Hi, small research and teaching labs keep asking us for a PCR thermal cycler of their own, because they now queue for a shared one. I'd like us to build a 96-well bench model that also runs a temperature gradient across the 12 columns. Plan on 2,000 a year. It takes 0.2 ml tubes and strips (17 degree cone, 5.6 mm at the mouth), 8 x 12 at 9 mm pitch, and skirted plates with the standard 127.76 x 85.48 mm footprint.

Samples must go anywhere from 4 to 99 °C, at a peak of at least 3 °C/s up and 2 °C/s down, with at least 30 °C between the first and last columns in gradient mode. Caps have to stay shut and dry inside. People mix labware, so tops up to 8 mm taller than a low-profile plate must work without anyone setting anything. Closing it is a one-hand job, 40 N at most. The lid opens to at least 90 degrees and stays where it's left, and no run may start unless the lid is shut and pressing on the caps.

Bench space is tight: 300 mm wide, 450 deep and 300 high with the lid shut, and 12.5 kg at most so one person can move it. Several will stand side by side, so no air in or out at the sides. It runs on 100 to 240 V through a standard C14 inlet and draws no more than 700 VA. Protocols are set on the instrument and move by USB stick or wired network. A whole plate gets spilled now and then, so 20 ml over the wells must not reach the electronics, and it gets wiped with 70% ethanol. It has to pass IEC 61010-1.

# The design

**Heat has to flow both ways**

Holding 4 °C in a warm room rules out a resistance heater with air cooling, since air cannot take the block below room temperature. A compressor can, but it adds weight and reverses slowly. Peltier modules heat and cool through the same face, so I use six of 35 x 35 mm.

The block sets the power. A solid 12 mm aluminium block with 96 wells stores about 183 J/K and needs 550 W for 3 °C/s. Leaving only a 5 mm floor, with a 6.8 mm chimney round each well, brings it to 49 cm³, or 118 J/K, which needs 354 W. Three pairs at up to 24 V and 4.9 A take 353 W, and the heat pumped from the sink comes on top.

Each pair has its own control loop, at left, middle and right. A 30 °C gradient drives only about 18 W along the floor (0.167 W/mm K x 350 mm² x 30/99 K/mm), so three zones can hold it. Six M2.5 screws between the wells clamp the stack at 900 N each, about 0.7 MPa on the modules. Conical washers keep that load steady as the stack expands.

**Air from front to back**

Neighbours block the sides, so air enters through slots under the front edge, passes two 60 mm fans and the fins, and leaves at the rear. A sheet-steel duct keeps the warmed air off the electronics. The rear panel is slotted only at the duct.

Cooling at 2 °C/s puts 236 W from the block and up to 353 W of module power into the sink. From 95 to 55 °C that is about 12 kJ. The sink weighs 1.1 kg and stores about 1 kJ/K, so it warms by some 12 °C even before the air helps.

The 600 W, 24 V supply lies flat under the duct, and the driver board lies in front of it.

**Pressing caps of any height with one hand**

A black aluminium platen with a 100 W foil heater runs at up to 110 °C, hotter than the samples, so vapour does not condense on the caps. It needs force, and the cap height varies.

A screw knob would cope with the height, but the user would have to set it. Springs pressed directly by shutting the lid need no setting, but at 8 mm of extra height they push 183 N. With the platen 107 mm from the hinge and the hand at 261 mm, that is 75 N, nearly twice the limit.

So the lid shuts first, and a handle then drives the platen down through a 17 mm crank. Four springs, 49 mm long when free, are held at 24.5 mm. Together they give 5.6 N/mm: 138 N on a low plate and 183 N on tops 8 mm taller. With the handle up, the platen stands 8.2 mm above its height on a low plate, so the lid just closes over the tallest tubes in the brief. Its guide bolts have play in their holes, so it can tilt on uneven loads.

The crank stops 5 degrees past dead centre. The springs then hold the handle down.

**Keeping the force out of the hinge**

A latch at the lid's front would leave a large share of the platen force to the hinge and bend the lid between the two. Instead, two steel posts stand beside the block, in line with its centre. A hook on each side turns with the handle and passes under a 4 mm cross pin in its post. The crank rod sits in the same two hooks, so it pushes each hook up almost in line with the pin that holds it down. The lid frame carries little of the force. Shims under the posts set the claws to just touch the pins.

The hooks are 420 stainless at 48 HRC, because the claws slide under load. The posts are 303.

**A lid that stays put and cannot run open**

The lid turns through 100 degrees. A torsion spring of 2.6 mm wire carries much of its weight: 13.8 N mm per degree x 115 degrees gives 1.6 N m with the lid shut. Bronze washers under disc springs add friction to hold it in between.

A microswitch senses the crank rod in its clamped position. That alone could be fooled by lowering the handle on an open lid, so a sprung catch holds the handle up until a post lifts the catch's tail. The same catch lets the user pull the lid down by the handle.

**Spills, heat and mains**

A trough surrounds the wells and clears a plate's skirt by about 5 mm all round. It holds over 40 ml up to the top of its inner collar. An O-ring closes the gap between block and collar, and foam gaskets lie under the deck and under the shell's edge.

The posts and hinge brackets pass through the deck above the mains supply, and plain openings would let a larger spill in. So 3 mm foam seals, glued under the deck, grip them. The play of the screws can set a post 0.5 mm off centre, so each seal's hole is 0.8 mm smaller all round than the part it grips.

The deck surrounds the hot block, so it is PBT-GF30. The skirt round the platen is PPS-GF40. The other covers are PC-ABS. All the covers but the skirt are listed as V0 grades.

Thermal fuses act apart from the software: 139 °C at block and lid, 102 °C at the sink. The chassis is earthed at a stud.

**Making 2,000 a year**

- Covers, deck, handle and skirt are injection moulded, with drafted main walls of 2 to 3 mm.
- Chassis, duct, frame, carrier, arms and hooks are laser cut and, where needed, bent. The number is small for press tools, and each sheet keeps one bend radius.
- Block, platen, posts and catch are milled. Pins, rod and bushes are turned.
- The sink is an extruded profile, sawn and then milled.
- Gaskets, felt and the deck's foam seals are cut with steel-rule dies. The lid seal is moulded silicone.
- Supply, fans, modules, inlet, touch screen, Ethernet module, switches, disc springs and fasteners are bought.

**Order of assembly**

Supply, inlet and driver board go on the chassis, which drops into the base. Stand and duct with fans follow. On a separate bench the sink, top plate, modules, block, posts, deck with its seals and hinged lid frame become one unit, which is lowered into the duct. Hooks, platen unit and crank rod go into the open frame, then cover, arms and handle. The shell, with its screen, slides on last from the front, so service starts by removing it.

**Check against the brief**

- Size, lid shut: met, 261 x 408 x 256 mm, including the mains rocker, against 300 x 450 x 300 mm.
- Mass: not shown yet. The budget is 11 kg against 12.5 kg; the parts are to be added up and the first instrument weighed.
- Power: open. 24 V x 21 A = 504 W, or about 590 VA of the 700 VA allowed at an assumed 85% efficiency and a power factor near 1. The supply as listed names neither power-factor correction nor an input of 100 to 240 V. Both must be specified before release, then tested at both ends of the range.
- Wells and plates: met, 96 cones of 17 degrees, 5.6 mm at the mouth, at 9 mm; the trough takes the 127.76 x 85.48 mm skirt with about 5 mm to spare.
- 4 to 99 °C, ramps and gradient: to be tested. Cooling speed is the least certain.
- Tops 8 mm taller: open. The platen yields by 10 mm, but such tubes lift the lid by about 2.5 mm before the hooks engage, and the hooks can draw it down by only 2.5 mm. Their tips must reach lower before release, and then be tested.
- Caps dry and shut: to be tested. The platen gives 1.4 N per cap, while sealed air and vapour at 99 °C push with about 3 N, so the cap's own grip must carry the rest. If it can't, the platen needs stiffer springs.
- Closing force: to be tested. The crank alone needs 130 N x 15.3 mm / 132 mm = 15 N with tall tubes; friction and drawing the raised lid down add to that.
- Lid angle: met, 100 degrees against 90. Staying where it is left: to be tested over the washers' life.
- No run with an open lid: catch and switch together report only a shut, clamped lid, whose springs press on the brief's labware with at least 138 N. The software's lock on that signal is to be tested.
- Air at the sides: met, the only slots are under the front edge and in the rear panel.
- USB and network: missed for USB where instruments stand side by side. The port is on the right flank, and a neighbour leaves no room for a stick, so the port must move to the shell's front before release. Still to be worked out are a processor board with its socket toward the front and a place for it that leaves the screws of screen and chin within reach. The model still has port and board in their old places. The network socket is fitted; moving protocols through both sockets is to be tested, as is setting them on the touch screen.
- Spill of 20 ml: the trough holds twice that; the seals, and the sealant under the heads of the block's screws, are to be tested. A larger spill over the deck meets the seals round the posts and hinge brackets. The mains supply lies below, so these are to be tested by pouring water over the deck. The same pour must show that none gets over the 4 mm rim of the lid cable's opening.
- Ethanol and IEC 61010-1: to be tested.
- 2,000 a year: the processes above suit it, but makers' capacity and assembly time are still to be worked out.

One more weakness: a few single tubes bear the whole platen force. The user should put a tube of the same kind in each corner as well. With one sample that still leaves up to 183 N / 5 = 37 N on each tube, so whether they bear it is to be tested, and the least number of tubes worked out from that.

design.py (build123d, millimetres) builds the pieces and their assembly, and ends with product, the parts list, where each made piece names the folder of its shop programs. Its other words: bodies: what moves as one, the first standing still; joins: how the copies of a body hold; joints: a tree, each at 0 in the pose drawn; after: joints that move first; holds_by: the pair that keeps a setting, or hand, or load; stops: copies that meet at the end of a range; loops: pins that close a linkage; followers: pushed along until they touch; springs: their two ends; order: each copy with the way it comes from, and how far; show: about six seconds of the product at work; comes_out: pulls right out; along: threaded on before the wire is fixed; bends: pressed aside as the other moves; yearly: how many are made in a year; spec: the ratings, loads, sizes and flows of such a product; harnesses: wires and cables with their ends, holds and runs, cut to length. Part 1 of 3:

FILE: design.py
"""96-well gradient thermal cycler with a handle-clamped heated lid."""
import math
from functools import cache

from build123d import *


X, Y, Z = Vector(1, 0, 0), Vector(0, 1, 0), Vector(0, 0, 1)
SIDES = (-1, 1)
ON = (Align.CENTER, Align.CENTER, Align.MIN)
CUT, KEEP = Mode.SUBTRACT, Mode.INTERSECT

# Mouldings and sheet
WALL, THIN, DRAFT, PIN_DRAFT = 3, 2.5, 0.75, 0.6  # upright walls lean by their draft
SHUT_OFF = 3  # lean of an opening's sides where the mould's halves shut on each other
LIGHT, MEDIUM, HEAVY = 1.5, 2, 3  # sheet gauges; each bends at a radius of its own thickness
M2, M3, M4, M3_CLEAR, M4_CLEAR, EDGE_TAP = 2, 3, 4, 3.4, 4.5, 9
BOSS, PILOT, WELL_FLOOR = 6.2, 2.4, 2  # for 2.9 thread-forming screws
STANDOFF, CLINCH_HOLE, BOARD, SHIM = 8, 4.2, 1.6, 0.5

# Body
HALF, FRONT, REAR, WAIST = 130, -200, 199, 70  # the plan has these sizes at the height WAIST
FRONT_R, REAR_R, BOTTOM, DECK = 17, 7, 8, 175
SEAM = [(-240, 47.5), (60, 72.5), (140, 92), (240, 95)]
LIP, LIP_END = 2, 80
CHIN, CHIN_R, HEM_R = 35, 26, 5
GRILLE_SLOTS, GRILLE_PITCH, GRILLE_W = 30, 6, 3.2
CHIN_SCREWS, CHIN_TOP = [(x, -184) for x in (-116, 0, 116)], 120
FEET, FOOT_SEAT = [(x, y) for x in (-92, 92) for y in (-145, 185)], 2.2
REAR_GAP, REAR_SCREWS = 111, [(x, 168) for x in (-114.5, 114.5)]
SLOPE = Plane((0, -126, 172.7), X, Z.rotate(Axis.X, 19))  # the screen's face
WINDOW = (154, 86)
DISPLAY, DISPLAY_SEAT, DISPLAY_SOCKET = (165, 100, 12), 5, (-40, 0)
BRACKET_TOP, BRACKET_TAB = -DISPLAY_SEAT - DISPLAY[2], 57
PROCESSOR, PROCESSOR_AT = (100, 60), (74, -3, BRACKET_TOP - STANDOFF - BOARD)
PROCESSOR_HOLES = [(x, y) for x in (-45, 33) for y in (-22, 22)]
PORT, PORT_AT, PORT_RECESS, PORT_FLOOR = (16, 9), (-8, -21.5), (23, 12), 127.2  # USB-A; the recess takes a memory stick's body

# Frame
CHASSIS, FLOOR, PANEL = 15, 16.5, REAR + 0.6
CHASSIS_HALF, CHASSIS_FRONT, KERB, KERB_END, EDGE_BREAK = 104, -161, 13, 178, 0.3
DUCT_HALF, DUCT_FLOOR, DUCT_FRONT = 64.8, 88.5, -8
TOP_PLATE, TOP_FACE = 153, 156
STAND_SCREWS = [(x, y) for x in (-76, 76) for y in (20, 150)]
DUCT_SCREWS = [(x, y) for x in (-43, 43) for y in (0, 150)]
SUPPLY_Y, SUPPLY_HOLES = 70, [(x, y) for x in (-75, 75) for y in (-25, 25)]
TERMINALS, TERMINAL_Z = [(104, 9.5 * k - 54.25) for k in range(9)], 28  # L, N, earth, three minus, three plus
DRIVER, DRIVER_AT = (196, 88), (0, -122, CHASSIS + STANDOFF)
DRIVER_HOLES = [(x, y) for x in (-93, 20, 93) for y in (-33, 33)]
FAN, FAN_DEPTH, FAN_PITCH, FAN_BORE, FAN_HUB = 60, 25, 50, 57, 31
FANS = [(x, 122) for x in (-30.5, 30.5)]
INLET_AT, INLET_SCREWS = (-85, 58), (-20, 20)
INLET_PINS, ROCKER = {"L": (-7, -15.5), "N": (7, -15.5), "PE": (0, -11.5)}, (0, 14, 2)
POLES, TAB, TAB_X, POLE_ROOM, POLE_FLOOR = (-3.5, 3.5), (0.8, 4.8), 4, (12, 5.2), -22
ROCKER_IN, ROCKER_OUT = ({net: (s * TAB_X, ROCKER[1] + y) for net, y in zip("LN", POLES)} for s in SIDES)
ROCKER_TILT, TRUNNION, ROCKER_STEM, ROCKER_SEAT, PLUNGER = 9, (1.2, 15), 15, 1, (2.5, 4.2)
BLADE_L, BLADE_BEAD, BLADE_FOOT, CONTACT = 7, 1.6, -19, (5, 6)
LAN_AT, LAN_SCREWS, LAN_DEPTH = (88, 58), (-15, 15), 40
EARTH, RING_TAG, EARTH_NUT = (-92, 115), 1, 4.6
BODY_TIES, STAND_TIES = [(-92, 70), (-92, -25), (92, 110), (92, -30)], [(110, 70), (30, 70)]

# Thermal unit: holes for 0.2 ml PCR tubes, at the 9 mm pitch of an SBS plate
BLOCK_Y, BLOCK_Z = 70, 165
PITCH, COLUMNS, ROWS = 9, 12, 8
FIELD, FIELD_R, BLOCK_H, BLOCK_FLOOR, CHIMNEY = (106, 70), 3.5, 12, 5, 6.8
BLOCK_RIM, RIM_H, CORD, CORD_GAP = 0.7, 3, 1.5, 1.2  # an O-ring lies on the rim, between the block and the deck's collar
WELL_MOUTH, WELL_DEPTH, WELL_ANGLE = 5.6, 10, 17
ZONES = (-36, 0, 36)
MODULES = [(x, y) for x in ZONES for y in (-18, 18)]
MODULE, MODULE_H, FOIL = 35, 3.6, 0.2
PROBE, PROBE_DEPTH, PROBE_Z = 1.6, 10, BLOCK_Z + RIM_H / 2
SINK_PROBE_X, SINK_FUSE_X, SINK_PROBE_Z = -18, 36, 159.7
LEAD_Y, MODULE_LEAD, FUSE_SPAN = 38.4, 13, 7
SINK_TOP = BLOCK_Z - MODULE_H - 2 * FOIL
SINK, SINK_BASE, SINK_TAP, PEDESTAL = (129, 130), 8, 10, (108, 72)
FINS, FIN, FIN_PITCH, FIN_H = 17, 2.2, 7.8, 54
SINK_SCREWS = [(x, y) for x in (-58.5, 58.5) for y in (-45, 45)]
SINK_SIDE_SCREWS, SINK_SIDE_Z = (-25, 25), TOP_PLATE - 5
LINK_BOARD, LINK_FRONT, LINK_Z = (156, 54), -72, TOP_FACE + 1
LINK_HOLES = [(x, y) for x in (-73.5, 73.5) for y in (-55, 48)]
DECK_HALF, DECK_GAP, MOAT, MOAT_FLOOR, MOAT_Z = 105, 0.5, (144, 107), (136, 94), 164
COLLAR, COLLAR_FOOT, COLLAR_TOP = 2.4, 166.4, 173  # above its foot the collar stays within the 111 x 75 of an SBS plate's skirt
DECK_RIM, DECK_REAR, LEDGE, LEDGE_T = 168, PANEL + LIGHT + 2.4, 4.5, 2  # the ledge lies under the shell's edge, the rear rim behind the panel
HOT_SIGN, HOT_SIGN_Y, RELIEF = 11, 141, 0.4
DECK_SCREWS = [(x, y) for x in (-92, 92) for y in (12, 150)]
PASSAGE, PASSAGE_LAND, PASSAGE_GRIP, PASSAGE_SEAL = 0.5, 3, 0.8, 3  # the deck's gap round posts and hinge brackets, and the seals glued under it
POST, POST_X, POST_TAP, LATCH_Z, LATCH_PIN, FORK, FORK_FLOOR = 10, 92.5, 12, 193.5, 4, 5, 182
POST_FOOT = TOP_FACE + SHIM  # the shim is chosen so that the claw of the shut lid just touches the pin

# Lid
HINGE, HEEL_R, LID_SWING = (177, 196), 20, 100
LID_HALF, UNDERSIDE = 128.5, DECK + 1
NOSE, NOSE_R, NOSE_TOP_R = (-16, UNDERSIDE + 40), 40, 15
NOSE_TIP = NOSE[0] - math.sqrt(NOSE_R**2 - (NOSE[1] - HINGE[1]) ** 2)
NOSE_TOP = (NOSE_TIP + NOSE_TOP_R, HINGE[1] + NOSE_TOP_R)
DOME_HALF, CROWN, BROW_R, BROW_ANGLE = 106, (56, 33), 70, 98
BRACKET_X, BRACKET_T, BRACKET_W, BRACKET_SCREWS, HINGE_BORE = 54, 5, 20, (-6, 6), 8
HORN, HORN_R = 18, 4
HOOD, SEAL, SEAL_W, SEAL_GRIP, SEAL_LIP = 16, (162, 128), 5, 0.25, 1.7
HOOD_TOP = DECK + 4  # the open lid's cover passes over it
SKIRT, SKIRT_TOP, SKIRT_COLLAR = (140, 106), 219.5, 196
SPRING_RING, SPRING_RING_BORE, SPRING_RING_R = 11.8, 8.5, 0.8  # the root's fillet ends at the platen spring's bore
GATE_RELIEF = 10  # hole in the carrier over the stub of the skirt's sprue
FRAME, FRAME_HALF, FRAME_ENDS = UNDERSIDE + 5, 83, (-10, 164.5)
TRAY_SCREWS = [(x, y) for x in (-40, 40) for y in (-3, 171)]
COVER_SCREWS, COVER_SEAT = [(x, y) for x in (-112.5, 112.5) for y in (-10, 171)], 195
COIL, COIL_WIRE, COIL_PITCH, COIL_X, COIL_LEG, COIL_FREE = 19, 2.6, 2.9, 59.3, 24, -115
LID_TIE, SWITCH_TIE, DECK_TIE, GROMMET_AT, GROMMET = (0, 150), (-62, 146), (24, HINGE[0] + 3), (84, HINGE[0]), 12

# Clamp
PIVOT, PIVOT_D, PIVOT_FLATS, HANDLE_SWING = (BLOCK_Y, 224), 10, 7, 70
KEYHOLE = (PIVOT_D + 0.2, PIVOT_FLATS + 0.05)  # the flats are broached
CRANK, PAST_CENTRE, ROD = 17, 5, 6
HOOK_X, CLAW, CLAW_TIP = POST_X - HEAVY / 2, 40.5, 59
TEETH, TOOTH, TOOTH_PITCH = (-105.5, -117.5), 2.5, 12  # the catch takes them with the handle at 69 and 57 degrees
CATCH_AT, CATCH_X, CATCH_DROP, CATCH_SEAT = (25, 205), FRAME_HALF + 0.25, 12.5, (89, 13, 200.5)
HANDLE_HALF, HANDLE_IN, HANDLE_R, HANDLE_FRONT, HANDLE_BAR, HANDLE_EDGE, HANDLE_ROUND = 127.5, 107.5, 17, -84, -50, 220, 1.2
ARM_X, ARM_TAB, ARM_SCREWS = 112, 221, [(x, -63) for x in (88, 100)]
HANDLE_SCREWS = [(s * x, y) for s in SIDES for x, y in ARM_SCREWS]
CARRIER_HALF, CARRIER_LOW = 75.5, 193
SLIDER, SLIDER_AT, SLIDER_SCREWS = (10, 46, 7), (37, 217), (-18, -6)
PLATEN, PLATEN_H, PLATEN_FACE, PLATEN_Z, PLATEN_RIM, PLATEN_TAP = (129, 95), 8, 3, 183, 2, 5.8
GUIDES = [(x, y) for x in (-55, 55) for y in (-38, 38)]
BACKING = PLATEN_Z + PLATEN_H + LIGHT
GUIDE_SEAT, GUIDE_L = BACKING + SHIM, 30
PLATEN_DROP, PLATEN_RISE = GUIDE_SEAT + GUIDE_L - SKIRT_TOP - MEDIUM, 10  # from a low plate down to the bolts' heads, and up to tubes with domed caps
HEATER, HEATER_PATCH, HEATER_LEAD, SKIRT_SCREWS = 0.8, 6, (0, 33), [(-25, -34), (25, 34)]
SWITCH_TILT, SWITCH_HOLES, SWITCH_TAGS, SWITCH_SLOT = 25, (-4.75, 4.75), (-8, 0.8, 8), 2.4  # its lower screw lies in a slot, to set the switching point
LEVER, LEVER_REACH = (-8.6, 7.6, 3.2), 14
LEVER_FREE, LEVER_PRESSED, LEVER_STOP = 12.5, 3.5, 2  # its slopes; it switches at 5


def tan(degrees):
    return math.tan(math.radians(degrees))


def polar(radius, degrees, about=(0, 0)):
    return about[0] + radius * math.cos(math.radians(degrees)), about[1] + radius * math.sin(math.radians(degrees))


def grown(size, margin):
    return size[0] + 2 * margin, size[1] + 2 * margin


def over_block(points):
    return [(x, BLOCK_Y + y) for x, y in points]


ROD_AT = polar(CRANK, PAST_CENTRE - 90, PIVOT)
ROD_UP = polar(CRANK, PAST_CENTRE - 90 - HANDLE_SWING, PIVOT)
BLOCK = grown(FIELD, BLOCK_RIM)
ROD_ON_LEVER = polar(ROD / 2 + 0.1, LEVER_PRESSED + 90, polar(LEVER_REACH, LEVER_PRESSED, LEVER))
SWITCH_PLACE = Plane((-FRAME_HALF, *ROD_AT), (0, *polar(1, -90 - SWITCH_TILT)), -X)
SWITCH_PLACE = SWITCH_PLACE.shift_origin(SWITCH_PLACE.from_local_coords(-Vector(ROD_ON_LEVER)))
HORN_ANGLE = 180 + math.degrees(math.asin((HINGE[1] - FRAME - HEAVY - HORN_R) / HORN)) - LID_SWING
COIL_WRAP = 10 * 360 + 90 - HORN_ANGLE - math.degrees(math.acos(COIL / 2 / HORN))
BRACKET_ENDS = [SLOPE.from_local_coords((0, s * BRACKET_TAB, BRACKET_TOP)) for s in SIDES]
SCREEN_SCREWS = [(x, end.Y + s * 9, end.Z) for x in (-60, 60) for s, end in zip(SIDES, BRACKET_ENDS)]
BLADE_TILT = math.degrees(math.asin((ROCKER[2] - BLADE_FOOT) / BLADE_L * math.sin(math.radians(ROCKER_TILT)))) - ROCKER_TILT
BEAD_REACH = math.dist((0, ROCKER[2]), polar(BLADE_L, 90 - BLADE_TILT, (0, BLADE_FOOT)))
PLUNGER_TOP = PLUNGER[1] + BLADE_BEAD / 2 - BEAD_REACH


# ---------------------------------------------------------------- shared features

def drafted(size, radius, z0, z1, draft=DRAFT, at=((0, BLOCK_Y),)):
    """Rounded blocks that have their size at z0 and narrow toward z1."""
    way = math.copysign(1, z1 - z0)
    with BuildPart() as block:
        with BuildSketch(*[Plane((x, y, z0), way * X, way * Z) for x, y in at]):
            RectangleRounded(*size, radius)
        extrude(amount=abs(z1 - z0), taper=draft)
    return block.part


def pins(d, z0, z1, at, draft=PIN_DRAFT):
    """Bosses or core pins that have the diameter d at z0 and narrow toward z1."""
    with BuildPart() as row:
        with Locations(*[Plane((x, y, z0), z_dir=(0, 0, z1 - z0)) for x, y in at]):
            Cone(d / 2, d / 2 - abs(z1 - z0) * tan(draft), abs(z1 - z0), align=ON)
    return row.part


def across(profile, x0=-160, x1=160):
    """A side view, drawn in y and z, from x0 to x1."""
    with BuildPart() as bar:
        with BuildSketch(Plane.YZ.offset(x0)):
            add(profile)
        extrude(amount=x1 - x0, dir=X)
    return bar.part


def along(profile, y0, y1):
    """A front view, drawn in x and z, from y0 to y1."""
    with BuildPart() as bar:
        with BuildSketch(Plane.XZ.offset(-y0)):
            add(profile)
        extrude(amount=y1 - y0, dir=Y)
    return bar.part


def outline(*corners):
    """A polygon; a third number rounds that corner."""
    turn = sum(a[0] * b[1] - a[1] * b[0] for a, b in zip(corners, corners[1:] + corners[:1]))
    with BuildSketch() as shape:
        Polygon(*[c[:2] for c in (corners if turn > 0 else corners[::-1])], align=None)
        for x, y, radius in (c for c in corners if len(c) > 2):
            fillet(shape.vertices().sort_by_distance((x, y))[0], radius)
    return shape.sketch


def bent(t, *corners):
    """The section of a bent sheet, which lies to the left of the line through the corners."""
    line = [Vector(c) for c in corners]
    normals = [Z.cross(b - a).normalized() for a, b in zip(line, line[1:])]
    near, far = [], []
    for point, a, b in zip(line, normals[:1] + normals, normals + normals[-1:]):
        other, turn = point + (a + b) * (t / (1 + a.dot(b))), a.cross(b).Z
        radii = [(), ()] if abs(turn) < 1e-9 else [(2 * t,), (t,)] if turn > 0 else [(t,), (2 * t,)]
        near.append((point.X, point.Y, *radii[0]))
        far.append((other.X, other.Y, *radii[1]))
    return outline(*near, *far[::-1])


def double_d(d, flats):
    with BuildSketch() as shape:
        Circle(d / 2)
        Rectangle(d + 2, flats, mode=KEEP)
    return shape.sketch


def tie_slots(at, turn=0):
    """Two slots, with a bar between them for a cable tie; the wires run along y unless it is turned."""
    with BuildSketch() as slots:
        with Locations(*[Location(place, turn) for place in at]):
            with GridLocations(8, 0, 2, 1):
                RectangleRounded(3, 6, 1)
    return slots.sketch


# ---------------------------------------------------------------- housing

def tub(inset, z0, z1):
    """The body's plan, drafted from z0 to z1."""
    edge = inset - abs(z0 - WAIST) * tan(DRAFT)
    x, y0, y1, front, rear = HALF - edge, FRONT + edge, REAR - edge, FRONT_R - edge, REAR_R - edge
    way = math.copysign(1, z1 - z0)
    with BuildPart() as form:
        with BuildSketch(Plane((0, 0, z0), way * X, way * Z)):
            add(outline((-x, y0, front), (x, y0, front), (x, y1, rear), (-x, y1, rear)))
        extrude(amount=abs(z1 - z0), taper=DRAFT)
    return form.part


def under_seam(lift=0):
    (y0, z0), a, b, (y1, z1) = [(y, z + lift) for y, z in SEAM]
    return across(outline((y0, -30), (y1, -30), (y1, z1), (*b, 150 + lift), (*a, 200 - lift), (y0, z0)))


@cache
def base_form(inset):
    x, toe, corner = HALF + 1 - inset, FRONT + CHIN + inset * math.sqrt(2), CHIN_R - inset
    with BuildPart() as chin:
        with BuildSketch(Plane.XY.offset(BOTTOM)):
            add(outline((-x, toe, corner), (x, toe, corner), (x, 400), (-x, 400)))
        extrude(amount=180, dir=(0, -1, 1))
    with BuildPart() as form:
        add(tub(inset, 130, BOTTOM + inset))
        add(chin.part, mode=KEEP)
        fillet(form.edges().group_by(Axis.Z)[0], HEM_R - inset)
        if inset == WALL:  # inside, where the chin meets the upright wall
            fillet(form.edges().sort_by_distance((0, FRONT, BOTTOM + CHIN))[0], WALL)
    return form.part


def base_cores():
    """What the outside half forms: the intake slots and the screw wells in the chin."""
    columns = [(k - (GRILLE_SLOTS - 1) / 2) * GRILLE_PITCH for k in range(GRILLE_SLOTS)]
    with BuildPart() as cores:
        add(drafted((GRILLE_W + 0.5, 34), 1.2, BOTTOM - 1, 42, PIN_DRAFT, [(x, -175) for x in columns if abs(x) > GRILLE_PITCH]))
        add(drafted((GRILLE_W + 0.5, 17), 1.2, BOTTOM - 1, 42, PIN_DRAFT, [(x, -166.5) for x in columns if abs(x) < GRILLE_PITCH]))
        add(pins(10.6, BOTTOM, CHIN_TOP - THIN, CHIN_SCREWS))
    return cores.part


def base_opening():  # for the rear panel
    top, sill = 100, CHASSIS - 0.5
    foot = REAR_GAP - (top - sill) * tan(SHUT_OFF)
    return along(outline((-REAR_GAP, top), (-foot, sill, WALL), (foot, sill, WALL), (REAR_GAP, top)), REAR - 10, REAR + 40)


def make_base():
    with BuildPart() as lip:
        add(tub(WALL / 2 + 0.1, 130, 0))
        add(under_seam(LIP), mode=KEEP)
        add(under_seam(-1), mode=CUT)
        split(bisect_by=Plane((0, LIP_END, WAIST), X, (0, -1, -0.5)))
    with BuildPart() as towers:
        add(pins(14.6, BOTTOM, CHIN_TOP, CHIN_SCREWS))
        add(pins(9, BOTTOM, CHASSIS, FEET))
        add(base_form(1), mode=KEEP)
    with BuildPart() as base:
        add(base_form(0))
        add(under_seam(), mode=KEEP)
        add(lip.part)
        add(base_form(WALL), mode=CUT)
        add(towers.part)
        add(base_cores(), mode=CUT)
        add(base_opening(), mode=CUT)
        with Locations(*CHIN_SCREWS):
            Hole(M4_CLEAR / 2)
        with Locations(*FEET):
            Hole(M3_CLEAR / 2)
    return base.part


@cache
def shell_form(inset):
    foot, peak = (SLOPE.from_local_coords((0, s, -inset)) for s in (-100, 100))
    with BuildSketch() as side:
        Polygon((foot.Y, 0), (210, 0), (210, DECK - inset), (NOSE[0], DECK - inset), (NOSE[0], NOSE[1]), (peak.Y, peak.Z), (foot.Y, foot.Z), align=None)
        with Locations(NOSE):
            Circle(NOSE[1] - DECK + inset, mode=CUT)
        fillet(side.vertices().sort_by(Axis.Y)[-1], 2 if inset == WALL else 1.2)
    with BuildPart() as form:
        add(tub(inset, 30, 210))
        add(across(side.sketch), mode=KEEP)
        if inset == WALL:  # inside, where the top meets the upright walls
            fillet([e for e in form.edges() if e.center().Z > 140 and abs(e.center().X) > 100], WALL / 2)
    return form.part


def shell_port():
    mouth = HALF + 2
    with BuildPart() as port:
        for size, depth in ((PORT_RECESS, mouth - PORT_FLOOR), (PORT, 7)):
            with BuildSketch(Plane(SLOPE.from_local_coords((mouth, *PORT_AT)), SLOPE.y_dir, -X)):
                RectangleRounded(*size, 1.5)
            extrude(amount=depth, taper=1)
    return port.part


def shell_opening():
    """The top and the rear stay open, so that the shell slides on from the front."""
    return [drafted((2 * (DECK_HALF + DECK_GAP), 240), 1, DECK + 1, DECK - 12, at=[(0, NOSE[0] + 120)]), drafted((2 * REAR_GAP + 2, 12), 2, 90, DECK - WALL, at=[(0, REAR)])]


def shell_window():
    with BuildPart() as window:
        with BuildSketch(SLOPE):
            RectangleRounded(*grown(WINDOW, 1.2), 2)
        extrude(amount=-WALL, taper=21)
    return window.part


def make_shell():
    with BuildPart() as bosses:
        add(pins(8.6, 160, CHIN_TOP, CHIN_SCREWS))
        for x, y, z in SCREEN_SCREWS:
            add(pins(BOSS + 0.4, z + 20, z, [(x, y)]))
        for x, z in REAR_SCREWS:
            add(along(outline((x - 3, z - 3, 2.9), (x + 3, z - 3, 2.9), (x + 3.1, DECK), (x - 3.1, DECK)), REAR - 10, REAR))
        add(shell_form(1), mode=KEEP)
    with BuildPart() as rebate:
        add(tub(WALL / 2 - 0.1, 30, 210))
        add(under_seam(LIP + 0.3), mode=KEEP)
        split(bisect_by=Plane((0, LIP_END + 30, WAIST), X, (0, -1, -0.5)))
    with BuildPart() as shell:
        add(shell_form(0))
        fillet([e for e in shell.edges() if e.center().Z > 140 and e.bounding_box().size.Z < 60 and (abs(e.center().X) > 100 or e.center().Y < -190) and e.center().Y < -55], 1.5)
        add(shell_form(WALL), mode=CUT)
        add(under_seam(), mode=CUT)
        add(rebate.part, mode=CUT)
        add(shell_opening(), mode=CUT)
        add(bosses.part)
        add(shell_window(), mode=CUT)
        add(shell_port(), mode=CUT)
        add(pins(3.5, CHIN_TOP, CHIN_TOP + 29.5, CHIN_SCREWS), mode=CUT)
        for x, y, z in SCREEN_SCREWS:
            add(pins(PILOT + 0.1, z, SLOPE.origin.Z + (y - SLOPE.origin.Y) * SLOPE.y_dir.Z / SLOPE.y_dir.Y - WALL, [(x, y)]), mode=CUT)
        with Locations(*[Plane((x, PANEL, z), z_dir=-Y) for x, z in REAR_SCREWS]):
            Cone(2.8, 3, 3, align=ON)
            Cylinder(PILOT / 2, 9.5, align=ON, mode=CUT)
    return shell.part


def moat(inset):
    """The trough that takes a plate's skirt and catches spills, round the collar that covers the block's rim."""
    with BuildPart() as trough:
        for size, z in ((MOAT, DECK), (MOAT_FLOOR, MOAT_Z - inset)):
            with BuildSketch(Plane.XY.offset(z)):
                with Locations((0, BLOCK_Y)):
                    RectangleRounded(*grown(size, inset * (1.2 if z == DECK else 0.6)), 5 + inset)
        loft()
        if inset == 0:
            fillet(trough.edges().group_by(Axis.Z)[0], THIN / 2)
    return trough.part


def collar(*sections):
    """Sections round the wells, each as its margin, corner radius and height."""
    with BuildPart() as form:
        for margin, radius, z in sections:
            with BuildSketch(Plane.XY.offset(z)):
                with Locations((0, BLOCK_Y)):
                    RectangleRounded(*grown(FIELD, margin), radius)
        loft(ruled=True)
    return form.part


def deck_plan(side, rear, radius, z0, z1):
    """The deck's plan, grown by side at its front and flanks and by rear at its rear."""
    y0, y1 = NOSE[0] + DECK_GAP - side, DECK_REAR + rear
    return drafted((2 * (DECK_HALF + side), y1 - y0), radius, z0, z1, at=[(0, (y0 + y1) / 2)])


def deck_room():
    low, high = CORD_GAP + 0.05, CORD_GAP - 0.05
    with BuildPart() as room:
        add(deck_plan(-THIN, -2, 1, DECK_RIM, DECK - THIN))
        add(moat(2), mode=CUT)
        fillet(room.faces().sort_by(Axis.Z)[-1].inner_wires().edges(), THIN / 2)
        add(collar((low + 4.5, 3, MOAT_Z - 2.5), (low, FIELD_R + low, MOAT_Z + 2), (high, FIELD_R + high, BLOCK_Z + BLOCK_FLOOR)))
        add(drafted((2 * HOOD - 4, 20), 1.5, DECK - THIN, HOOD_TOP, 2, [(0, HINGE[0] + 3)]))
    return room.part


def make_deck():
    with BuildPart() as deck:
        add(deck_plan(0, 0, 1, DECK_RIM, DECK))
        add(deck_plan(LEDGE, 0, 1, DECK_RIM, DECK_RIM + LEDGE_T))
        add(moat(2))
        add(moat(0), mode=CUT)
        add(collar(*[(margin, FIELD_R + margin, z) for margin, z in ((COLLAR + 4, MOAT_Z), (COLLAR, COLLAR_FOOT), (COLLAR - 0.12, COLLAR_TOP))]))
        add(drafted((2 * HOOD, 24), 3, DECK - 1, HOOD_TOP, 2, [(0, HINGE[0] + 3)]))  # hood for the lid's cable
        add(deck_room(), mode=CUT)
        add(pins(BOSS + 0.3, DECK - 1, TOP_FACE, DECK_SCREWS))
        add(pins(PILOT + 0.1, TOP_FACE, DECK - THIN, DECK_SCREWS), mode=CUT)
        with BuildSketch(Plane.XY.offset(DECK)):
            with Locations((0, BLOCK_Y)):
                RectangleRounded(*grown(FIELD, 0.5), FIELD_R + 0.5)
                with GridLocations(2 * POST_X, 0, 2, 1):
                    Rectangle(*grown((POST, POST), PASSAGE))
            with Locations(*[(s * BRACKET_X, HINGE[0]) for s in SIDES]):
                Rectangle(*grown((BRACKET_T, BRACKET_W), PASSAGE))
        extrude(amount=-6, mode=CUT)
        with BuildSketch(Plane((0, HOT_SIGN_Y, DECK))):  # raised warning triangle; its three ribs are straight
            RegularPolygon(HOT_SIGN, 3, rotation=90)
            RegularPolygon(HOT_SIGN - 2.4, 3, rotation=90, mode=CUT)
            with GridLocations(2.2, 0, 3, 1):
                with Locations((0, -0.6)):
                    SlotOverall(5, 1, rotation=90)
        extrude(amount=RELIEF)
    return deck.part


def make_deck_gasket():
    x, y0, y1 = DECK_HALF, NOSE[0] + DECK_GAP, REAR - 1
    right = [(x + LEDGE, y0 - LEDGE, 1), (x + LEDGE, y1, 1), (x, y1, 1), (x, y0, 1)]
    with BuildPart() as gasket:
        with BuildSketch():
            add(outline(*right, *[(-u, v, r) for u, v, r in right[::-1]]))
        extrude(amount=3)
    return gasket.part


def passage_seal(size):
    """A foam seal, squeezed by the post or bracket that passes through it."""
    return flat_ring(grown(size, PASSAGE + PASSAGE_LAND), grown(size, -PASSAGE_GRIP), PASSAGE_SEAL, 0.5)


def make_post_seal():
    return passage_seal((POST, POST))


def make_bracket_seal():
    return passage_seal((BRACKET_T, BRACKET_W))


# ---------------------------------------------------------------- frame

def make_chassis(deburred=True):
    x, wing, top, notch, low = CHASSIS_HALF, REAR_GAP + 9, DECK - WALL, (DECK_HALF - WALL, DECK_HALF + LEDGE + 0.5), DECK_RIM - 0.3
    right = [(x, 0), (x, 24, 2), (wing, 24, 3), (wing, top, 3), (notch[1], top, 1), (notch[1], low), (notch[0], low), (notch[0], top, 1)]
    with BuildPart() as chassis:
        add(across(bent(LIGHT, (KERB_END, CHASSIS), (PANEL + LIGHT, CHASSIS), (PANEL + LIGHT, top)), -wing, wing))
        add(along(outline(*right, *[(-u, *rest) for u, *rest in right[::-1]]), 0, 210), mode=KEEP)
        with Locations(*[(s * x, KERB_END, CHASSIS) for s in SIDES]):
            Box(6 * LIGHT, 8, LIGHT, align=ON, mode=CUT)  # bend relief
        add(along(bent(LIGHT, (-x, CHASSIS + KERB), (-x, CHASSIS), (x, CHASSIS), (x, CHASSIS + KERB)), CHASSIS_FRONT, KERB_END))
        with BuildSketch(Plane.XY.offset(CHASSIS)):
            for d, at in ((CLINCH_HOLE, FEET + STAND_SCREWS + [(x, DRIVER_AT[1] + y) for x, y in DRIVER_HOLES]), (M4_CLEAR, [(y, SUPPLY_Y - x) for x, y in SUPPLY_HOLES]), (M4, [EARTH])):
                with Locations(*at):
                    Circle(d / 2)
            add(tie_slots(BODY_TIES))
        extrude(amount=LIGHT, mode=CUT)
        with BuildSketch(Plane.XZ.offset(-PANEL)):
            with Locations((0, FANS[0][1] - 1)):
                with GridLocations(7.5, 0, 16, 1):
                    SlotOverall(58, 5, rotation=90)
            with Locations(INLET_AT):
                RectangleRounded(27.5, 47.5, 2)
            with Locations(LAN_AT):
                RectangleRounded(17, 15, 1)
            for d, at in ((CLINCH_HOLE, [(INLET_AT[0] + x, INLET_AT[1]) for x in INLET_SCREWS]), (M3_CLEAR, [(LAN_AT[0], LAN_AT[1] + z) for z in LAN_SCREWS] + REAR_SCREWS)):
                with Locations(*at):
                    Circle(d / 2)
        extrude(amount=-LIGHT, mode=CUT)
        if deburred:  # hands meet the rear panel's outline, vents and cut-outs
            panel = chassis.faces().sort_by(Axis.Y)[-1]
            chamfer([e for e in panel.edges().sort_by(Axis.Z)[1:] if not e.is_closed], EDGE_BREAK)
    return chassis.part


def make_stand():
    x, foot = DUCT_HALF, DUCT_HALF + 18
    with BuildPart() as stand:
        add(along(bent(LIGHT, (-foot, FLOOR), (-x, FLOOR), (-x, DUCT_FLOOR - LIGHT), (x, DUCT_FLOOR - LIGHT), (x, FLOOR), (foot, FLOOR)), DUCT_FRONT + 2, 158))
        with Locations(*STAND_SCREWS):
            Hole(M3_CLEAR / 2)
        with Locations(*DUCT_SCREWS):
            Hole(CLINCH_HOLE / 2)
        with BuildSketch(Plane.YZ.offset(x)):
            add(tie_slots(STAND_TIES, 90))
        extrude(amount=LIGHT, mode=CUT)
    return stand.part


def make_duct():
    x, root = DUCT_HALF + LIGHT, DUCT_FRONT + 2 * LIGHT + 1
    with BuildPart() as duct:
        add(along(bent(LIGHT, (-x, TOP_PLATE), (-x, DUCT_FLOOR), (x, DUCT_FLOOR), (x, TOP_PLATE)), root, REAR - 1))
        add(across(bent(LIGHT, (DUCT_FRONT, TOP_PLATE), (DUCT_FRONT, DUCT_FLOOR), (root, DUCT_FLOOR)), 2 * LIGHT - x, x - 2 * LIGHT))
        with Locations(*DUCT_SCREWS):
            Hole(M3_CLEAR / 2)
        with Locations(*[Plane((0, BLOCK_Y + y, SINK_SIDE_Z), z_dir=X) for y in SINK_SIDE_SCREWS]):
            Hole(M3_CLEAR / 2)
        with BuildSketch(Plane.XZ.offset(-DUCT_FRONT)):
            with Locations(*FANS):
                Circle(FAN_BORE / 2 - 0.5)
                with GridLocations(FAN_PITCH, FAN_PITCH, 2, 2):
                    Circle(2.65)
        extrude(amount=-LIGHT, mode=CUT)
    return duct.part


def make_top_plate():
    with BuildPart() as plate:
        with BuildSketch(Plane.XY.offset(TOP_PLATE)):
            add(outline((-101, DUCT_FRONT, 4), (101, DUCT_FRONT, 4), (101, REAR - 3, 4), (-101, REAR - 3, 4)))
            with Locations((0, BLOCK_Y)):
                RectangleRounded(*grown(PEDESTAL, 1), 1.5, mode=CUT)
            add(tie_slots([DECK_TIE], 90), mode=CUT)
            for d, at in ((M3, over_block(LINK_HOLES)), (GROMMET, [GROMMET_AT]), (M4_CLEAR, [(s * POST_X, BLOCK_Y) for s in SIDES]), (M3_CLEAR, DECK_SCREWS + [(s * BRACKET_X, HINGE[0] + y) for s in SIDES for y in BRACKET_SCREWS])):
                with Locations(*at):
                    Circle(d / 2, mode=CUT)
        extrude(amount=HEAVY)
        with Locations(*[(x, y, TOP_FACE) for x, y in over_block(SINK_SCREWS)]):
            CounterSinkHole(M4_CLEAR / 2, 4.5, counter_sink_angle=90)
    return plate.part


def make_screen_bracket():
    (_, y0, z0), (_, y1, z1) = BRACKET_ENDS
    with BuildPart() as bracket:
        add(across(bent(LIGHT, (y1 + 14, z1), (y1, z1), (y0, z0), (y0 - 14, z0)), -70, 70))
        with BuildSketch(SLOPE.offset(BRACKET_TOP)):
            add(outline((70, -36), (113, -36, 4), (113, 30, 4), (70, 30)))
            with Locations((113, PORT_AT[0])):
                RectangleRounded(16, 22, 3, mode=CUT)  # clears the USB socket
        extrude(amount=-LIGHT)
        with BuildSketch(SLOPE.offset(BRACKET_TOP)):
            with Locations(*[(PROCESSOR_AT[0] + x, PROCESSOR_AT[1] + y) for x, y in PROCESSOR_HOLES]):
                Circle(CLINCH_HOLE / 2)
            with Locations(DISPLAY_SOCKET):
                RectangleRounded(30, 30, 3)
        extrude(amount=-LIGHT, mode=CUT)
        with Locations(*SCREEN_SCREWS):
            Hole(M3_CLEAR / 2)
        with Locations((0, y0 - 14)):
            Cylinder(10.5, 400, mode=CUT)  # clears the middle boss
    return bracket.part


def flat_ring(outer, inner, t, radius=2):
    with BuildPart() as ring:
        with BuildSketch():
            RectangleRounded(*outer, radius + 1)
            RectangleRounded(*inner, radius, mode=CUT)
        extrude(amount=t)
    return ring.part


def make_screen_gasket():
    return flat_ring(DISPLAY[:2], grown(WINDOW, 0.5), 3)


# ---------------------------------------------------------------- thermal unit

def block_rim():
    with BuildSketch() as rim:
        RectangleRounded(*BLOCK, FIELD_R + BLOCK_RIM)
        with Locations((0, FIELD[1] / 2 + 6)):
            RectangleRounded(FUSE_SPAN + 15, 12, 5.5, mode=CUT)  # seat of the thermal fuse
    return rim.sketch


def make_block():
    tip = WELL_MOUTH - 2 * WELL_DEPTH * tan(WELL_ANGLE / 2)
    with BuildPart() as block:
        extrude(block_rim(), RIM_H)
        with BuildSketch():
            RectangleRounded(*FIELD, FIELD_R)
        extrude(amount=BLOCK_FLOOR)
        with GridLocations(PITCH, PITCH, COLUMNS, ROWS):
            Cylinder(CHIMNEY / 2, BLOCK_H, align=ON)
            with Locations((0, 0, BLOCK_H - WELL_DEPTH)):
                Cone(tip / 2, WELL_MOUTH / 2, WELL_DEPTH, align=ON, mode=CUT)
        with Locations(*MODULES):
            Hole(1.4)
        with Locations(*[Plane((x, -BLOCK[1] / 2, PROBE_Z - BLOCK_Z), z_dir=Y) for x in ZONES]):
            Cylinder(PROBE / 2, PROBE_DEPTH, align=ON, mode=CUT)
    return block.part


def sink_section():
    half, foot, fin = SINK[0] / 2, -SINK_BASE, [(k - FINS // 2) * FIN_PITCH for k in range(FINS)]
    fins = [c for x in fin for c in ((x - FIN / 2, foot), (x - FIN / 2 + 0.3, foot - FIN_H), (x + FIN / 2 - 0.3, foot - FIN_H), (x + FIN / 2, foot))]
    return [(-half, 0), (-half, foot), *fins, (half, foot), (half, 0)]


def make_heat_sink():
    rise = SINK_TOP - TOP_PLATE
    with BuildPart() as sink:
        add(along(outline(*sink_section()), -SINK[1] / 2, SINK[1] / 2))
        with BuildSketch():
            RectangleRounded(*PEDESTAL, 1)
        extrude(amount=rise)
        with Locations(*[(x, y, rise) for x, y in MODULES]):
            Hole(1.25, SINK_TAP)
        with Locations(*SINK_SCREWS):
            Hole(M4 / 2, SINK_BASE + 0.1)
        with Locations(*[Plane((s * SINK[0] / 2, y, SINK_SIDE_Z - TOP_PLATE), z_dir=s * X) for s in SIDES for y in SINK_SIDE_SCREWS]):
            Hole(M3 / 2, EDGE_TAP)
        with Locations(Plane((SINK_PROBE_X, -PEDESTAL[1] / 2, SINK_PROBE_Z - TOP_PLATE), z_dir=Y)):
            Cylinder(PROBE / 2, PROBE_DEPTH, align=ON, mode=CUT)
    return sink.part


def make_foil():
    with BuildPart() as foil:
        with BuildSketch():
            RectangleRounded(*grown(PEDESTAL, -0.5), 1)
            with Locations(*MODULES):
                Circle(1.4, mode=CUT)
        extrude(amount=FOIL)
    return foil.part


def make_board_gasket():
    return flat_ring(grown(MOAT_FLOOR, 1), grown(MOAT_FLOOR, -3.5), 4.8, 3)


def link_plate(t):
    x, y = LINK_BOARD[0] / 2, LINK_BOARD[1]
    with BuildPart() as plate:
        with BuildSketch():
            add(outline((-x, LINK_FRONT, 2), (x, LINK_FRONT, 2), (x, y, 2), (-x, y, 2)))
            RectangleRounded(*grown(PEDESTAL, 0.5), 1, mode=CUT)
            with Locations(*LINK_HOLES):
                Circle(1.6, mode=CUT)
        extrude(amount=t)
    return plate.part


def make_board_pad():
    return link_plate(LINK_Z - TOP_FACE)


def make_block_board():
    return link_plate(BOARD)


def bare_board(size, holes):
    with BuildPart() as board:
        with BuildSketch():
            RectangleRounded(*size, 2)
            with Locations(*holes):
                Circle(1.6, mode=CUT)
        extrude(amount=BOARD)
    return board.part


def make_driver_board():
    return bare_board(DRIVER, DRIVER_HOLES)


def make_processor_board():
    return bare_board(PROCESSOR, PROCESSOR_HOLES)


def make_latch_post():
    height = LATCH_Z - POST_FOOT
    with BuildPart() as post:
        Box(POST, POST, height, align=ON)
        with Locations(Plane((0, 0, height), z_dir=X)):
            Cylinder(POST / 2, POST)
            Hole(LATCH_PIN / 2)
        with Locations((0, 0, FORK_FLOOR - POST_FOOT)):
            Box(FORK, POST + 2, height, align=ON, mode=CUT)
        Hole(M4 / 2, POST_TAP)
    return post.part


# ---------------------------------------------------------------- hinge

def make_hinge_bracket():
    foot, tip = TOP_FACE - HINGE[1], polar(HORN, HORN_ANGLE)
    with BuildPart() as bracket:
        with BuildSketch():
            Circle(BRACKET_W / 2)
            add(fairing((0, 0), BRACKET_W / 2, tip, HORN_R))  # the horn stops the lid and seats the spring
            Rectangle(BRACKET_W, -foot, align=(Align.CENTER, Align.MAX))
            Circle(HINGE_BORE / 2, mode=CUT)
            with Locations(tip):
                Circle(COIL_WIRE / 2 + 0.2, mode=CUT)
        extrude(amount=BRACKET_T)
        with Locations(*[Plane((x, foot, BRACKET_T / 2), z_dir=-Y) for x in BRACKET_SCREWS]):
            Hole(M3 / 2, EDGE_TAP)
    return bracket.part


def fairing(a, ra, b, rb):
    """Two circles and the tangents between them."""
    way = math.degrees(math.atan2(b[1] - a[1], b[0] - a[0]))
    spread = math.degrees(math.acos((ra - rb) / math.dist(a, b)))
    with BuildSketch() as shape:
        Polygon(polar(ra, way - spread, a), polar(rb, way - spread, b), polar(rb, way + spread, b), polar(ra, way + spread, a), align=None)
        for centre, radius in ((a, ra), (b, rb)):
            with Locations(centre):
                Circle(radius)
    return shape.sketch


HINGE_PIN = dict(head=13, head_l=36.5, clip=32.5, groove=10, width=1.25, d=HINGE_BORE - 0.05, journal=BRACKET_T + 1.4, keyed=HEAVY, flats=6.4, thread=6, end=21)  # both shoulders stay 0.6 short, so that the nut squeezes the washers


def make_hinge_pin():
    p = HINGE_PIN
    with BuildPart() as pin:
        with Locations((0, 0, -p["head_l"])):
            Cylinder(p["head"] / 2, p["head_l"], align=ON)
        with Locations((0, 0, -p["clip"] - p["width"])):
            add(ring(p["head"] + 1, p["groove"], p["width"]), mode=CUT)
        Cylinder(p["d"] / 2, p["journal"], align=ON)
        Cylinder(p["thread"] / 2, p["end"], align=ON)
        chamfer(pin.edges().filter_by(GeomType.CIRCLE).group_by(Axis.Z)[-1], 0.7)
        with BuildSketch(Plane.XY.offset(p["journal"])):
            add(double_d(p["d"], p["flats"]))
        extrude(amount=p["keyed"])
    return pin.part


def lid_spring_path():
    """From the horn of the bracket, round the pin, to the lid frame's flange."""
    start = 90 - COIL_WRAP
    tip, bend = Vector(COIL_X, *polar(HORN, HORN_ANGLE)), 1.25 * COIL_WIRE
    coil = Edge.make_helix(COIL_PITCH, COIL_PITCH * COIL_WRAP / 360, COIL / 2).moved(Plane(X * COIL_X, Y.rotate(Axis.X, start), X).location)
    elbow = coil @ 1 - Y * COIL_LEG
    with BuildLine() as path:
        FilletPolyline(Vector(BRACKET_X - 1, tip.Y, tip.Z), tip, coil @ 0, radius=bend)
        add(coil)
        FilletPolyline(coil @ 1, elbow, Vector(FRAME_HALF - HEAVY - 1, elbow.Y, elbow.Z), radius=bend)
    return path.wire()


def make_lid_spring():
    path = lid_spring_path()
    with BuildPart() as spring:
        with BuildSketch(Plane(path @ 0, z_dir=path % 0)):
            Circle(COIL_WIRE / 2)
        sweep(path=path)
    return spring.part


# ---------------------------------------------------------------- lid

def belly(inset):
    """The lid's side view below its hinge."""
    with BuildSketch() as side:
        for centre, radius in ((NOSE, NOSE_R), (HINGE, HEEL_R)):
            with Locations(centre):
                Circle(radius - inset)
        add(outline((NOSE[0], UNDERSIDE + inset), (HINGE[0], UNDERSIDE + inset), HINGE, (NOSE[0], HINGE[1])))
        add(outline((-80, 150), (220, 150), (220, HINGE[1]), (-80, HINGE[1])), mode=KEEP)
    return side.sketch


def shoulder(inset):
    """The side view above the hinge: nose, the dip under the handle, heel."""
    with BuildSketch() as side:
        with BuildLine():
            front = CenterArc((NOSE_TOP[0], HINGE[1]), NOSE_TOP_R - inset, 180, -95)
            heel = CenterArc(HINGE, HEEL_R - inset, 0, 101)
            ThreePointArc(front @ 1, (PIVOT[0], PIVOT[1] - HANDLE_R - 1.2 - inset), heel @ 1)
            Line(front @ 0, heel @ 0)
        make_face()
    return side.sketch


def dome(inset):
    radius = math.dist(CROWN, HINGE) + HEEL_R
    heel = math.degrees(math.atan2(HINGE[1] - CROWN[1], HINGE[0] - CROWN[0]))
    with BuildSketch() as side:
        with BuildLine():
            crown = CenterArc(CROWN, radius - inset, heel, BROW_ANGLE - heel)
            brow = CenterArc(polar(radius - BROW_R, BROW_ANGLE, CROWN), BROW_R - inset, BROW_ANGLE, 68)
            Polyline(brow @ 1, HINGE, crown @ 0)
        make_face()
    with BuildPart() as form:
        add(drafted((2 * (DOME_HALF - inset), 300), 3, HINGE[1] - 1, 270, 1))
        add(across(side.sketch), mode=KEEP)
        fillet([e for e in form.edges() if abs(e.center().X) > 90 and e.center().Z > 220], 5 - inset)
    return form.part


def dome_foot(form):
    """The blend between dome and shoulders, which runs out under the top of the heel."""
    with BuildPart() as foot:
        add(form)
        split(bisect_by=Plane.XY.offset(HINGE[1] + HEEL_R - 1), keep=Keep.BOTTOM)
        fillet(foot.edges().sort_by_distance((DOME_HALF, PIVOT[0], PIVOT[1] - HANDLE_R))[0], THIN / 2)
    return foot.part


@cache
def cover_form(inset):
    plan = drafted((2 * (LID_HALF - inset), 340), 3, UNDERSIDE - 10, 230)
    with BuildPart() as form:
        add(across(shoulder(inset)) & plan)
        if inset:
            fillet([e for e in form.edges() if abs(e.center().X) > DOME_HALF and e.center().Z > HINGE[1] + 1], THIN / 2)
        add(across(belly(0) if inset == 0 else outline((-80, 160), (220, 160), (220, HINGE[1]), (-80, HINGE[1]))) & plan)
        add(dome(inset))
        if inset == 0:
            add(dome_foot(form.part))
    return form.part


def hinge_slots(z0, z1):
    """Ways for the brackets and the cable while the lid swings."""
    with BuildPart() as slots:
        add(drafted((BRACKET_T + 2.4, 60), 1, z0, z1, at=[(s * BRACKET_X, HINGE[0] + 19) for s in SIDES]))
        add(drafted((2 * HOOD + 4, 60), 2, z0, z1, at=[(0, HINGE[0] + 19)]))
    return slots.part


def pivot_slots():
    slot = fairing(PIVOT, 7.5, (PIVOT[0], PIVOT[1] - 25), 7.5 + 25 * tan(SHUT_OFF))
    return [across(slot, *sorted((s * (DOME_HALF - 5), s * (ARM_X + 4)))) for s in SIDES]


def make_lid_cover():
    with BuildPart() as bosses:
        add(pins(BOSS + 0.4, 220, COVER_SEAT, COVER_SCREWS))
        add(across(shoulder(1) + belly(1)), mode=KEEP)
    with BuildPart() as cover:
        add(cover_form(0))
        add(cover_form(THIN), mode=CUT)
        add(bosses.part)
        for x, y in COVER_SCREWS:
            add(pins(PILOT + 0.1, COVER_SEAT, COVER_SEAT + (11.5 if y < 0 else 17), [(x, y)]), mode=CUT)
        add(hinge_slots(HINGE[1] - 1, HINGE[1] + 14.5), mode=CUT)
        add(pivot_slots(), mode=CUT)  # hidden under the handle
    return cover.part


def tray_cores():
    """What the underside's half forms: the skirt's guide, the seal's groove and the screw wells."""
    with BuildPart() as cores:
        add(drafted(SEAL, 10, UNDERSIDE, UNDERSIDE + THIN, 0))
        add(drafted(grown(SEAL, -SEAL_W), 10 - SEAL_W, UNDERSIDE, UNDERSIDE + THIN, 0), mode=CUT)
        add(drafted(grown(SKIRT, 0.45), 4.4, UNDERSIDE, SKIRT_COLLAR, PIN_DRAFT))
        add(pins(7, UNDERSIDE, FRAME - WELL_FLOOR, TRAY_SCREWS))
        add(pins(7, UNDERSIDE, COVER_SEAT - WELL_FLOOR, COVER_SCREWS))
    return cores.part


def make_lid_tray():
    half = LID_HALF - THIN - 0.3
    with BuildPart() as ribs:
        add(drafted((1.8, 260), 0.6, UNDERSIDE, UNDERSIDE + 11, PIN_DRAFT, [(s * (half - 3), BLOCK_Y) for s in SIDES]))
        add(across(belly(1)), mode=KEEP)
    with BuildPart() as tray:
        add(across(belly(0)))
        add(drafted((2 * half, 340), 3, UNDERSIDE - 10, 230), mode=KEEP)
        add(across(belly(THIN)), mode=CUT)
        add(ribs.part)
        add(drafted(grown(SEAL, 2), 12, UNDERSIDE + 1, FRAME))
        add(drafted(grown(SEAL, -SEAL_W - 1.6), 4, FRAME, UNDERSIDE + THIN), mode=CUT)
        add(drafted(grown(SKIRT, 2.2), 4.5, UNDERSIDE + 1, SKIRT_COLLAR, PIN_DRAFT))
        add(pins(11, UNDERSIDE + 1, FRAME, TRAY_SCREWS))
        add(pins(11, UNDERSIDE + 1, COVER_SEAT, COVER_SCREWS))
        add(pins(4, UNDERSIDE, DECK, [(s * POST_X, 5) for s in SIDES], 10))  # the shut lid rests on these
        add(pins(3.9, UNDERSIDE + 1, CATCH_SEAT[2] - 2.5, [CATCH_SEAT[:2]]))  # guides the catch's spring
        add(tray_cores(), mode=CUT)
        add(hinge_slots(UNDERSIDE - 1, HINGE[1] + 1), mode=CUT)
        with BuildSketch(Plane.XY.offset(UNDERSIDE)):
            with Locations(*[(s * POST_X, BLOCK_Y) for s in SIDES]):
                SlotOverall(41, 7, rotation=90)
                Rectangle(POST + 3, POST + 7)
        extrude(amount=THIN, mode=CUT)
        with Locations(*TRAY_SCREWS, *COVER_SCREWS):
            Hole(M3_CLEAR / 2)
    return tray.part


def make_lid_seal():
    with BuildPart() as seal:
        with BuildSketch():
            RectangleRounded(*grown(SEAL, SEAL_GRIP), 10 + SEAL_GRIP)
            RectangleRounded(*grown(SEAL, -SEAL_W - SEAL_GRIP), 10 - SEAL_W - SEAL_GRIP, mode=CUT)
        extrude(amount=THIN)
        for root, tip, mode in ((3.2, 0.6, Mode.ADD), (4.3, 1.2, CUT)):  # a flared lip, which folds on the deck
            for inset, z in ((root, 0), (tip, -SEAL_LIP)):
                with BuildSketch(Plane.XY.offset(z)):
                    RectangleRounded(*grown(SEAL, -inset), 10 - inset)
            loft(mode=mode)
    return seal.part

def make_lid_frame():
    (y0, y1), ear, top = FRAME_ENDS, BRACKET_X - BRACKET_T / 2 - 1, PIVOT[1] + 22
    notch, notch_w = HINGE[1] + COIL / 2 + COIL_WIRE / 2, COIL_WIRE + 1
    front, rear = (SLIDER_AT[0] + s * (SLIDER[0] / 2 + 0.15) for s in SIDES)
    guide = [(rear, top, 2), (rear, CARRIER_LOW), (front, CARRIER_LOW), (front, top, 2)]
    with BuildSketch() as flange:
        add(outline((y0, FRAME), (y1, FRAME), (y1, 214, 3), (105, 214, 10), (80, top, 12), *guide, (16, top, 5), (5, 198, 5), (y0, 198, 3)))
        add(outline((HINGE[0] - COIL_LEG - 3, notch - notch_w, 1), (y1 + 1, notch - notch_w), (y1 + 1, notch), (HINGE[0] - COIL_LEG - 3, notch, 1)), mode=CUT)
        with Locations(PIVOT):
            Circle(PIVOT_BUSH["thread"] / 2 + 0.1, mode=CUT)
        SlotArc(Edge.make_circle(CRANK, Plane(PIVOT), PAST_CENTRE - HANDLE_SWING - 88.3, PAST_CENTRE - 89), ROD + 1, mode=CUT)
    with BuildSketch() as lug:
        add(outline((y1 + HEAVY, FRAME), (HINGE[0] + 8, FRAME), (HINGE[0] + 8, HINGE[1] + 9, 7), (y1 + HEAVY, HINGE[1] + 9, 7)))
        with Locations(HINGE):
            add(double_d(HINGE_PIN["d"] + 0.25, HINGE_PIN["flats"] + 0.25), mode=CUT)
    with BuildPart() as lugs:
        add(along(bent(HEAVY, (-ear, top), (-ear, FRAME), (ear, FRAME), (ear, top)), y1, HINGE[0] + 10))
        add(across(lug.sketch), mode=KEEP)
        with Locations((0, y1, FRAME)):
            Box(2 * ear - 4 * HEAVY, 6, HEAVY, align=ON)
    with BuildPart() as frame:
        add(along(bent(HEAVY, (-FRAME_HALF, top), (-FRAME_HALF, FRAME), (FRAME_HALF, FRAME), (FRAME_HALF, top)), y0, y1))
        add(across(flange.sketch), mode=KEEP)
        add(lugs.part)
        with BuildSketch(Plane.XY.offset(FRAME)):
            with Locations((0, BLOCK_Y)):
                RectangleRounded(*grown(SKIRT, 2.8), 4)
            with Locations((0, HINGE[0] + 5)):
                RectangleRounded(2 * HOOD + 8, 42, 3)
            with Locations(*TRAY_SCREWS):
                Circle(M3 / 2)
            add(tie_slots([LID_TIE]))
            add(tie_slots([SWITCH_TIE], 90))
        extrude(amount=HEAVY, mode=CUT)
        with BuildSketch(SWITCH_PLACE):
            with Locations((SWITCH_HOLES[0], 0)):
                Circle(M2 / 2)
            with Locations((SWITCH_HOLES[1], 0)):
                SlotCenterToCenter(SWITCH_SLOT, SWITCH_SLOT, rotation=90)
        extrude(amount=-HEAVY, mode=CUT)
        with Locations(Plane((FRAME_HALF, *CATCH_AT), z_dir=X)):
            Hole(M4 / 2, HEAVY)
    return frame.part


# ---------------------------------------------------------------- clamp

def handle_side(inset):
    y, z = PIVOT
    with BuildSketch() as side:
        with BuildLine():
            end = CenterArc(PIVOT, HANDLE_R - inset, 91, -91 if inset else -184)
            face = Polyline(end @ 0, (HANDLE_FRONT + 10 + 0.6 * inset, 238 - inset), (HANDLE_FRONT + 1.15 * inset, HANDLE_EDGE))
            if inset:
                Polyline(face @ 1, (HANDLE_FRONT - 10, HANDLE_EDGE), (HANDLE_FRONT - 10, 200), (y + 30, 200), (y + 30, z), end @ 1)
            else:
                ThreePointArc(face @ 1, (-20, 212.3), end @ 1)
        make_face()
    return side.sketch


def handle_form(inset):
    with BuildPart() as form:
        add(drafted((2 * (HANDLE_HALF - inset), 300), 3, 198, 245, 1, [(0, 0)]))
        add(across(handle_side(inset)), mode=KEEP)
        add(drafted((2 * (HANDLE_IN + 0.7 + inset), 200 + 2 * inset), 14 + inset, 245, 198, 1, [(0, HANDLE_BAR + 100)]), mode=CUT)
        if inset:
            fillet([e for e in form.edges() if e.center().Z > PIVOT[1] + 1], inset / 2)
    return form.part


def handle_notches():
    y, z = PIVOT
    return across(outline((y - 8, 200), (y + 8, 200), (y + 7.5, z + 7.5, 7), (y - 7.5, z + 7.5, 7)), -ARM_X, ARM_X)


def handle_pilots():
    return pins(PILOT + 0.1, ARM_TAB + MEDIUM, 235.7, HANDLE_SCREWS)


def make_handle():
    with BuildPart() as handle:
        add(handle_form(0))
        fillet([e for e in handle.edges() if e.center().Z > 222 and e.center().Y < PIVOT[0] + 30], HANDLE_ROUND)
        add(handle_form(THIN), mode=CUT)
        add(handle_notches(), mode=CUT)
        add(pins(BOSS + 0.3, 237, ARM_TAB + MEDIUM, HANDLE_SCREWS))
        add(handle_pilots(), mode=CUT)
    return handle.part


def make_right_arm(keyhole=KEYHOLE):
    y, z = NOSE_TOP
    front, back, top, rear = -71, -55, PIVOT[1] + 11, PIVOT[0] + 10.5
    relief = [(back, ARM_TAB), (back, ARM_TAB + 5.2, 1), (back + 5, ARM_TAB + 5.2, 3)]
    foot = [(y - 5, z, 2), (y + 5, z, 2), (y + 9, 215.6, 4)]  # stops the handle on the lid's nose
    with BuildSketch() as side:
        add(outline((front, ARM_TAB), *relief, *foot, (rear, 213.5, 10), (rear, top, 10), (front, top, 3)))
        with Locations(PIVOT):
            add(double_d(*keyhole), mode=CUT)
    with BuildPart() as arm:
        add(along(bent(MEDIUM, (82, ARM_TAB), (ARM_X + MEDIUM, ARM_TAB), (ARM_X + MEDIUM, 240)), front, back))
        with Locations((ARM_X + MEDIUM / 2, (back + rear) / 2, PIVOT[1])):
            Box(MEDIUM, rear - back, 30)
        add(across(side.sketch), mode=KEEP)
        with Locations(*[(x, y, ARM_TAB) for x, y in ARM_SCREWS]):
            Hole(M3_CLEAR / 2)
    return arm.part


def make_left_arm(keyhole=KEYHOLE):
    return mirror(make_right_arm(keyhole), Plane.YZ)


ARM_SPACER = dict(outer=13, bore=PIVOT_D + 0.2, height=ARM_X - HOOK_X - HEAVY)


def make_arm_spacer():
    return ring(**ARM_SPACER)
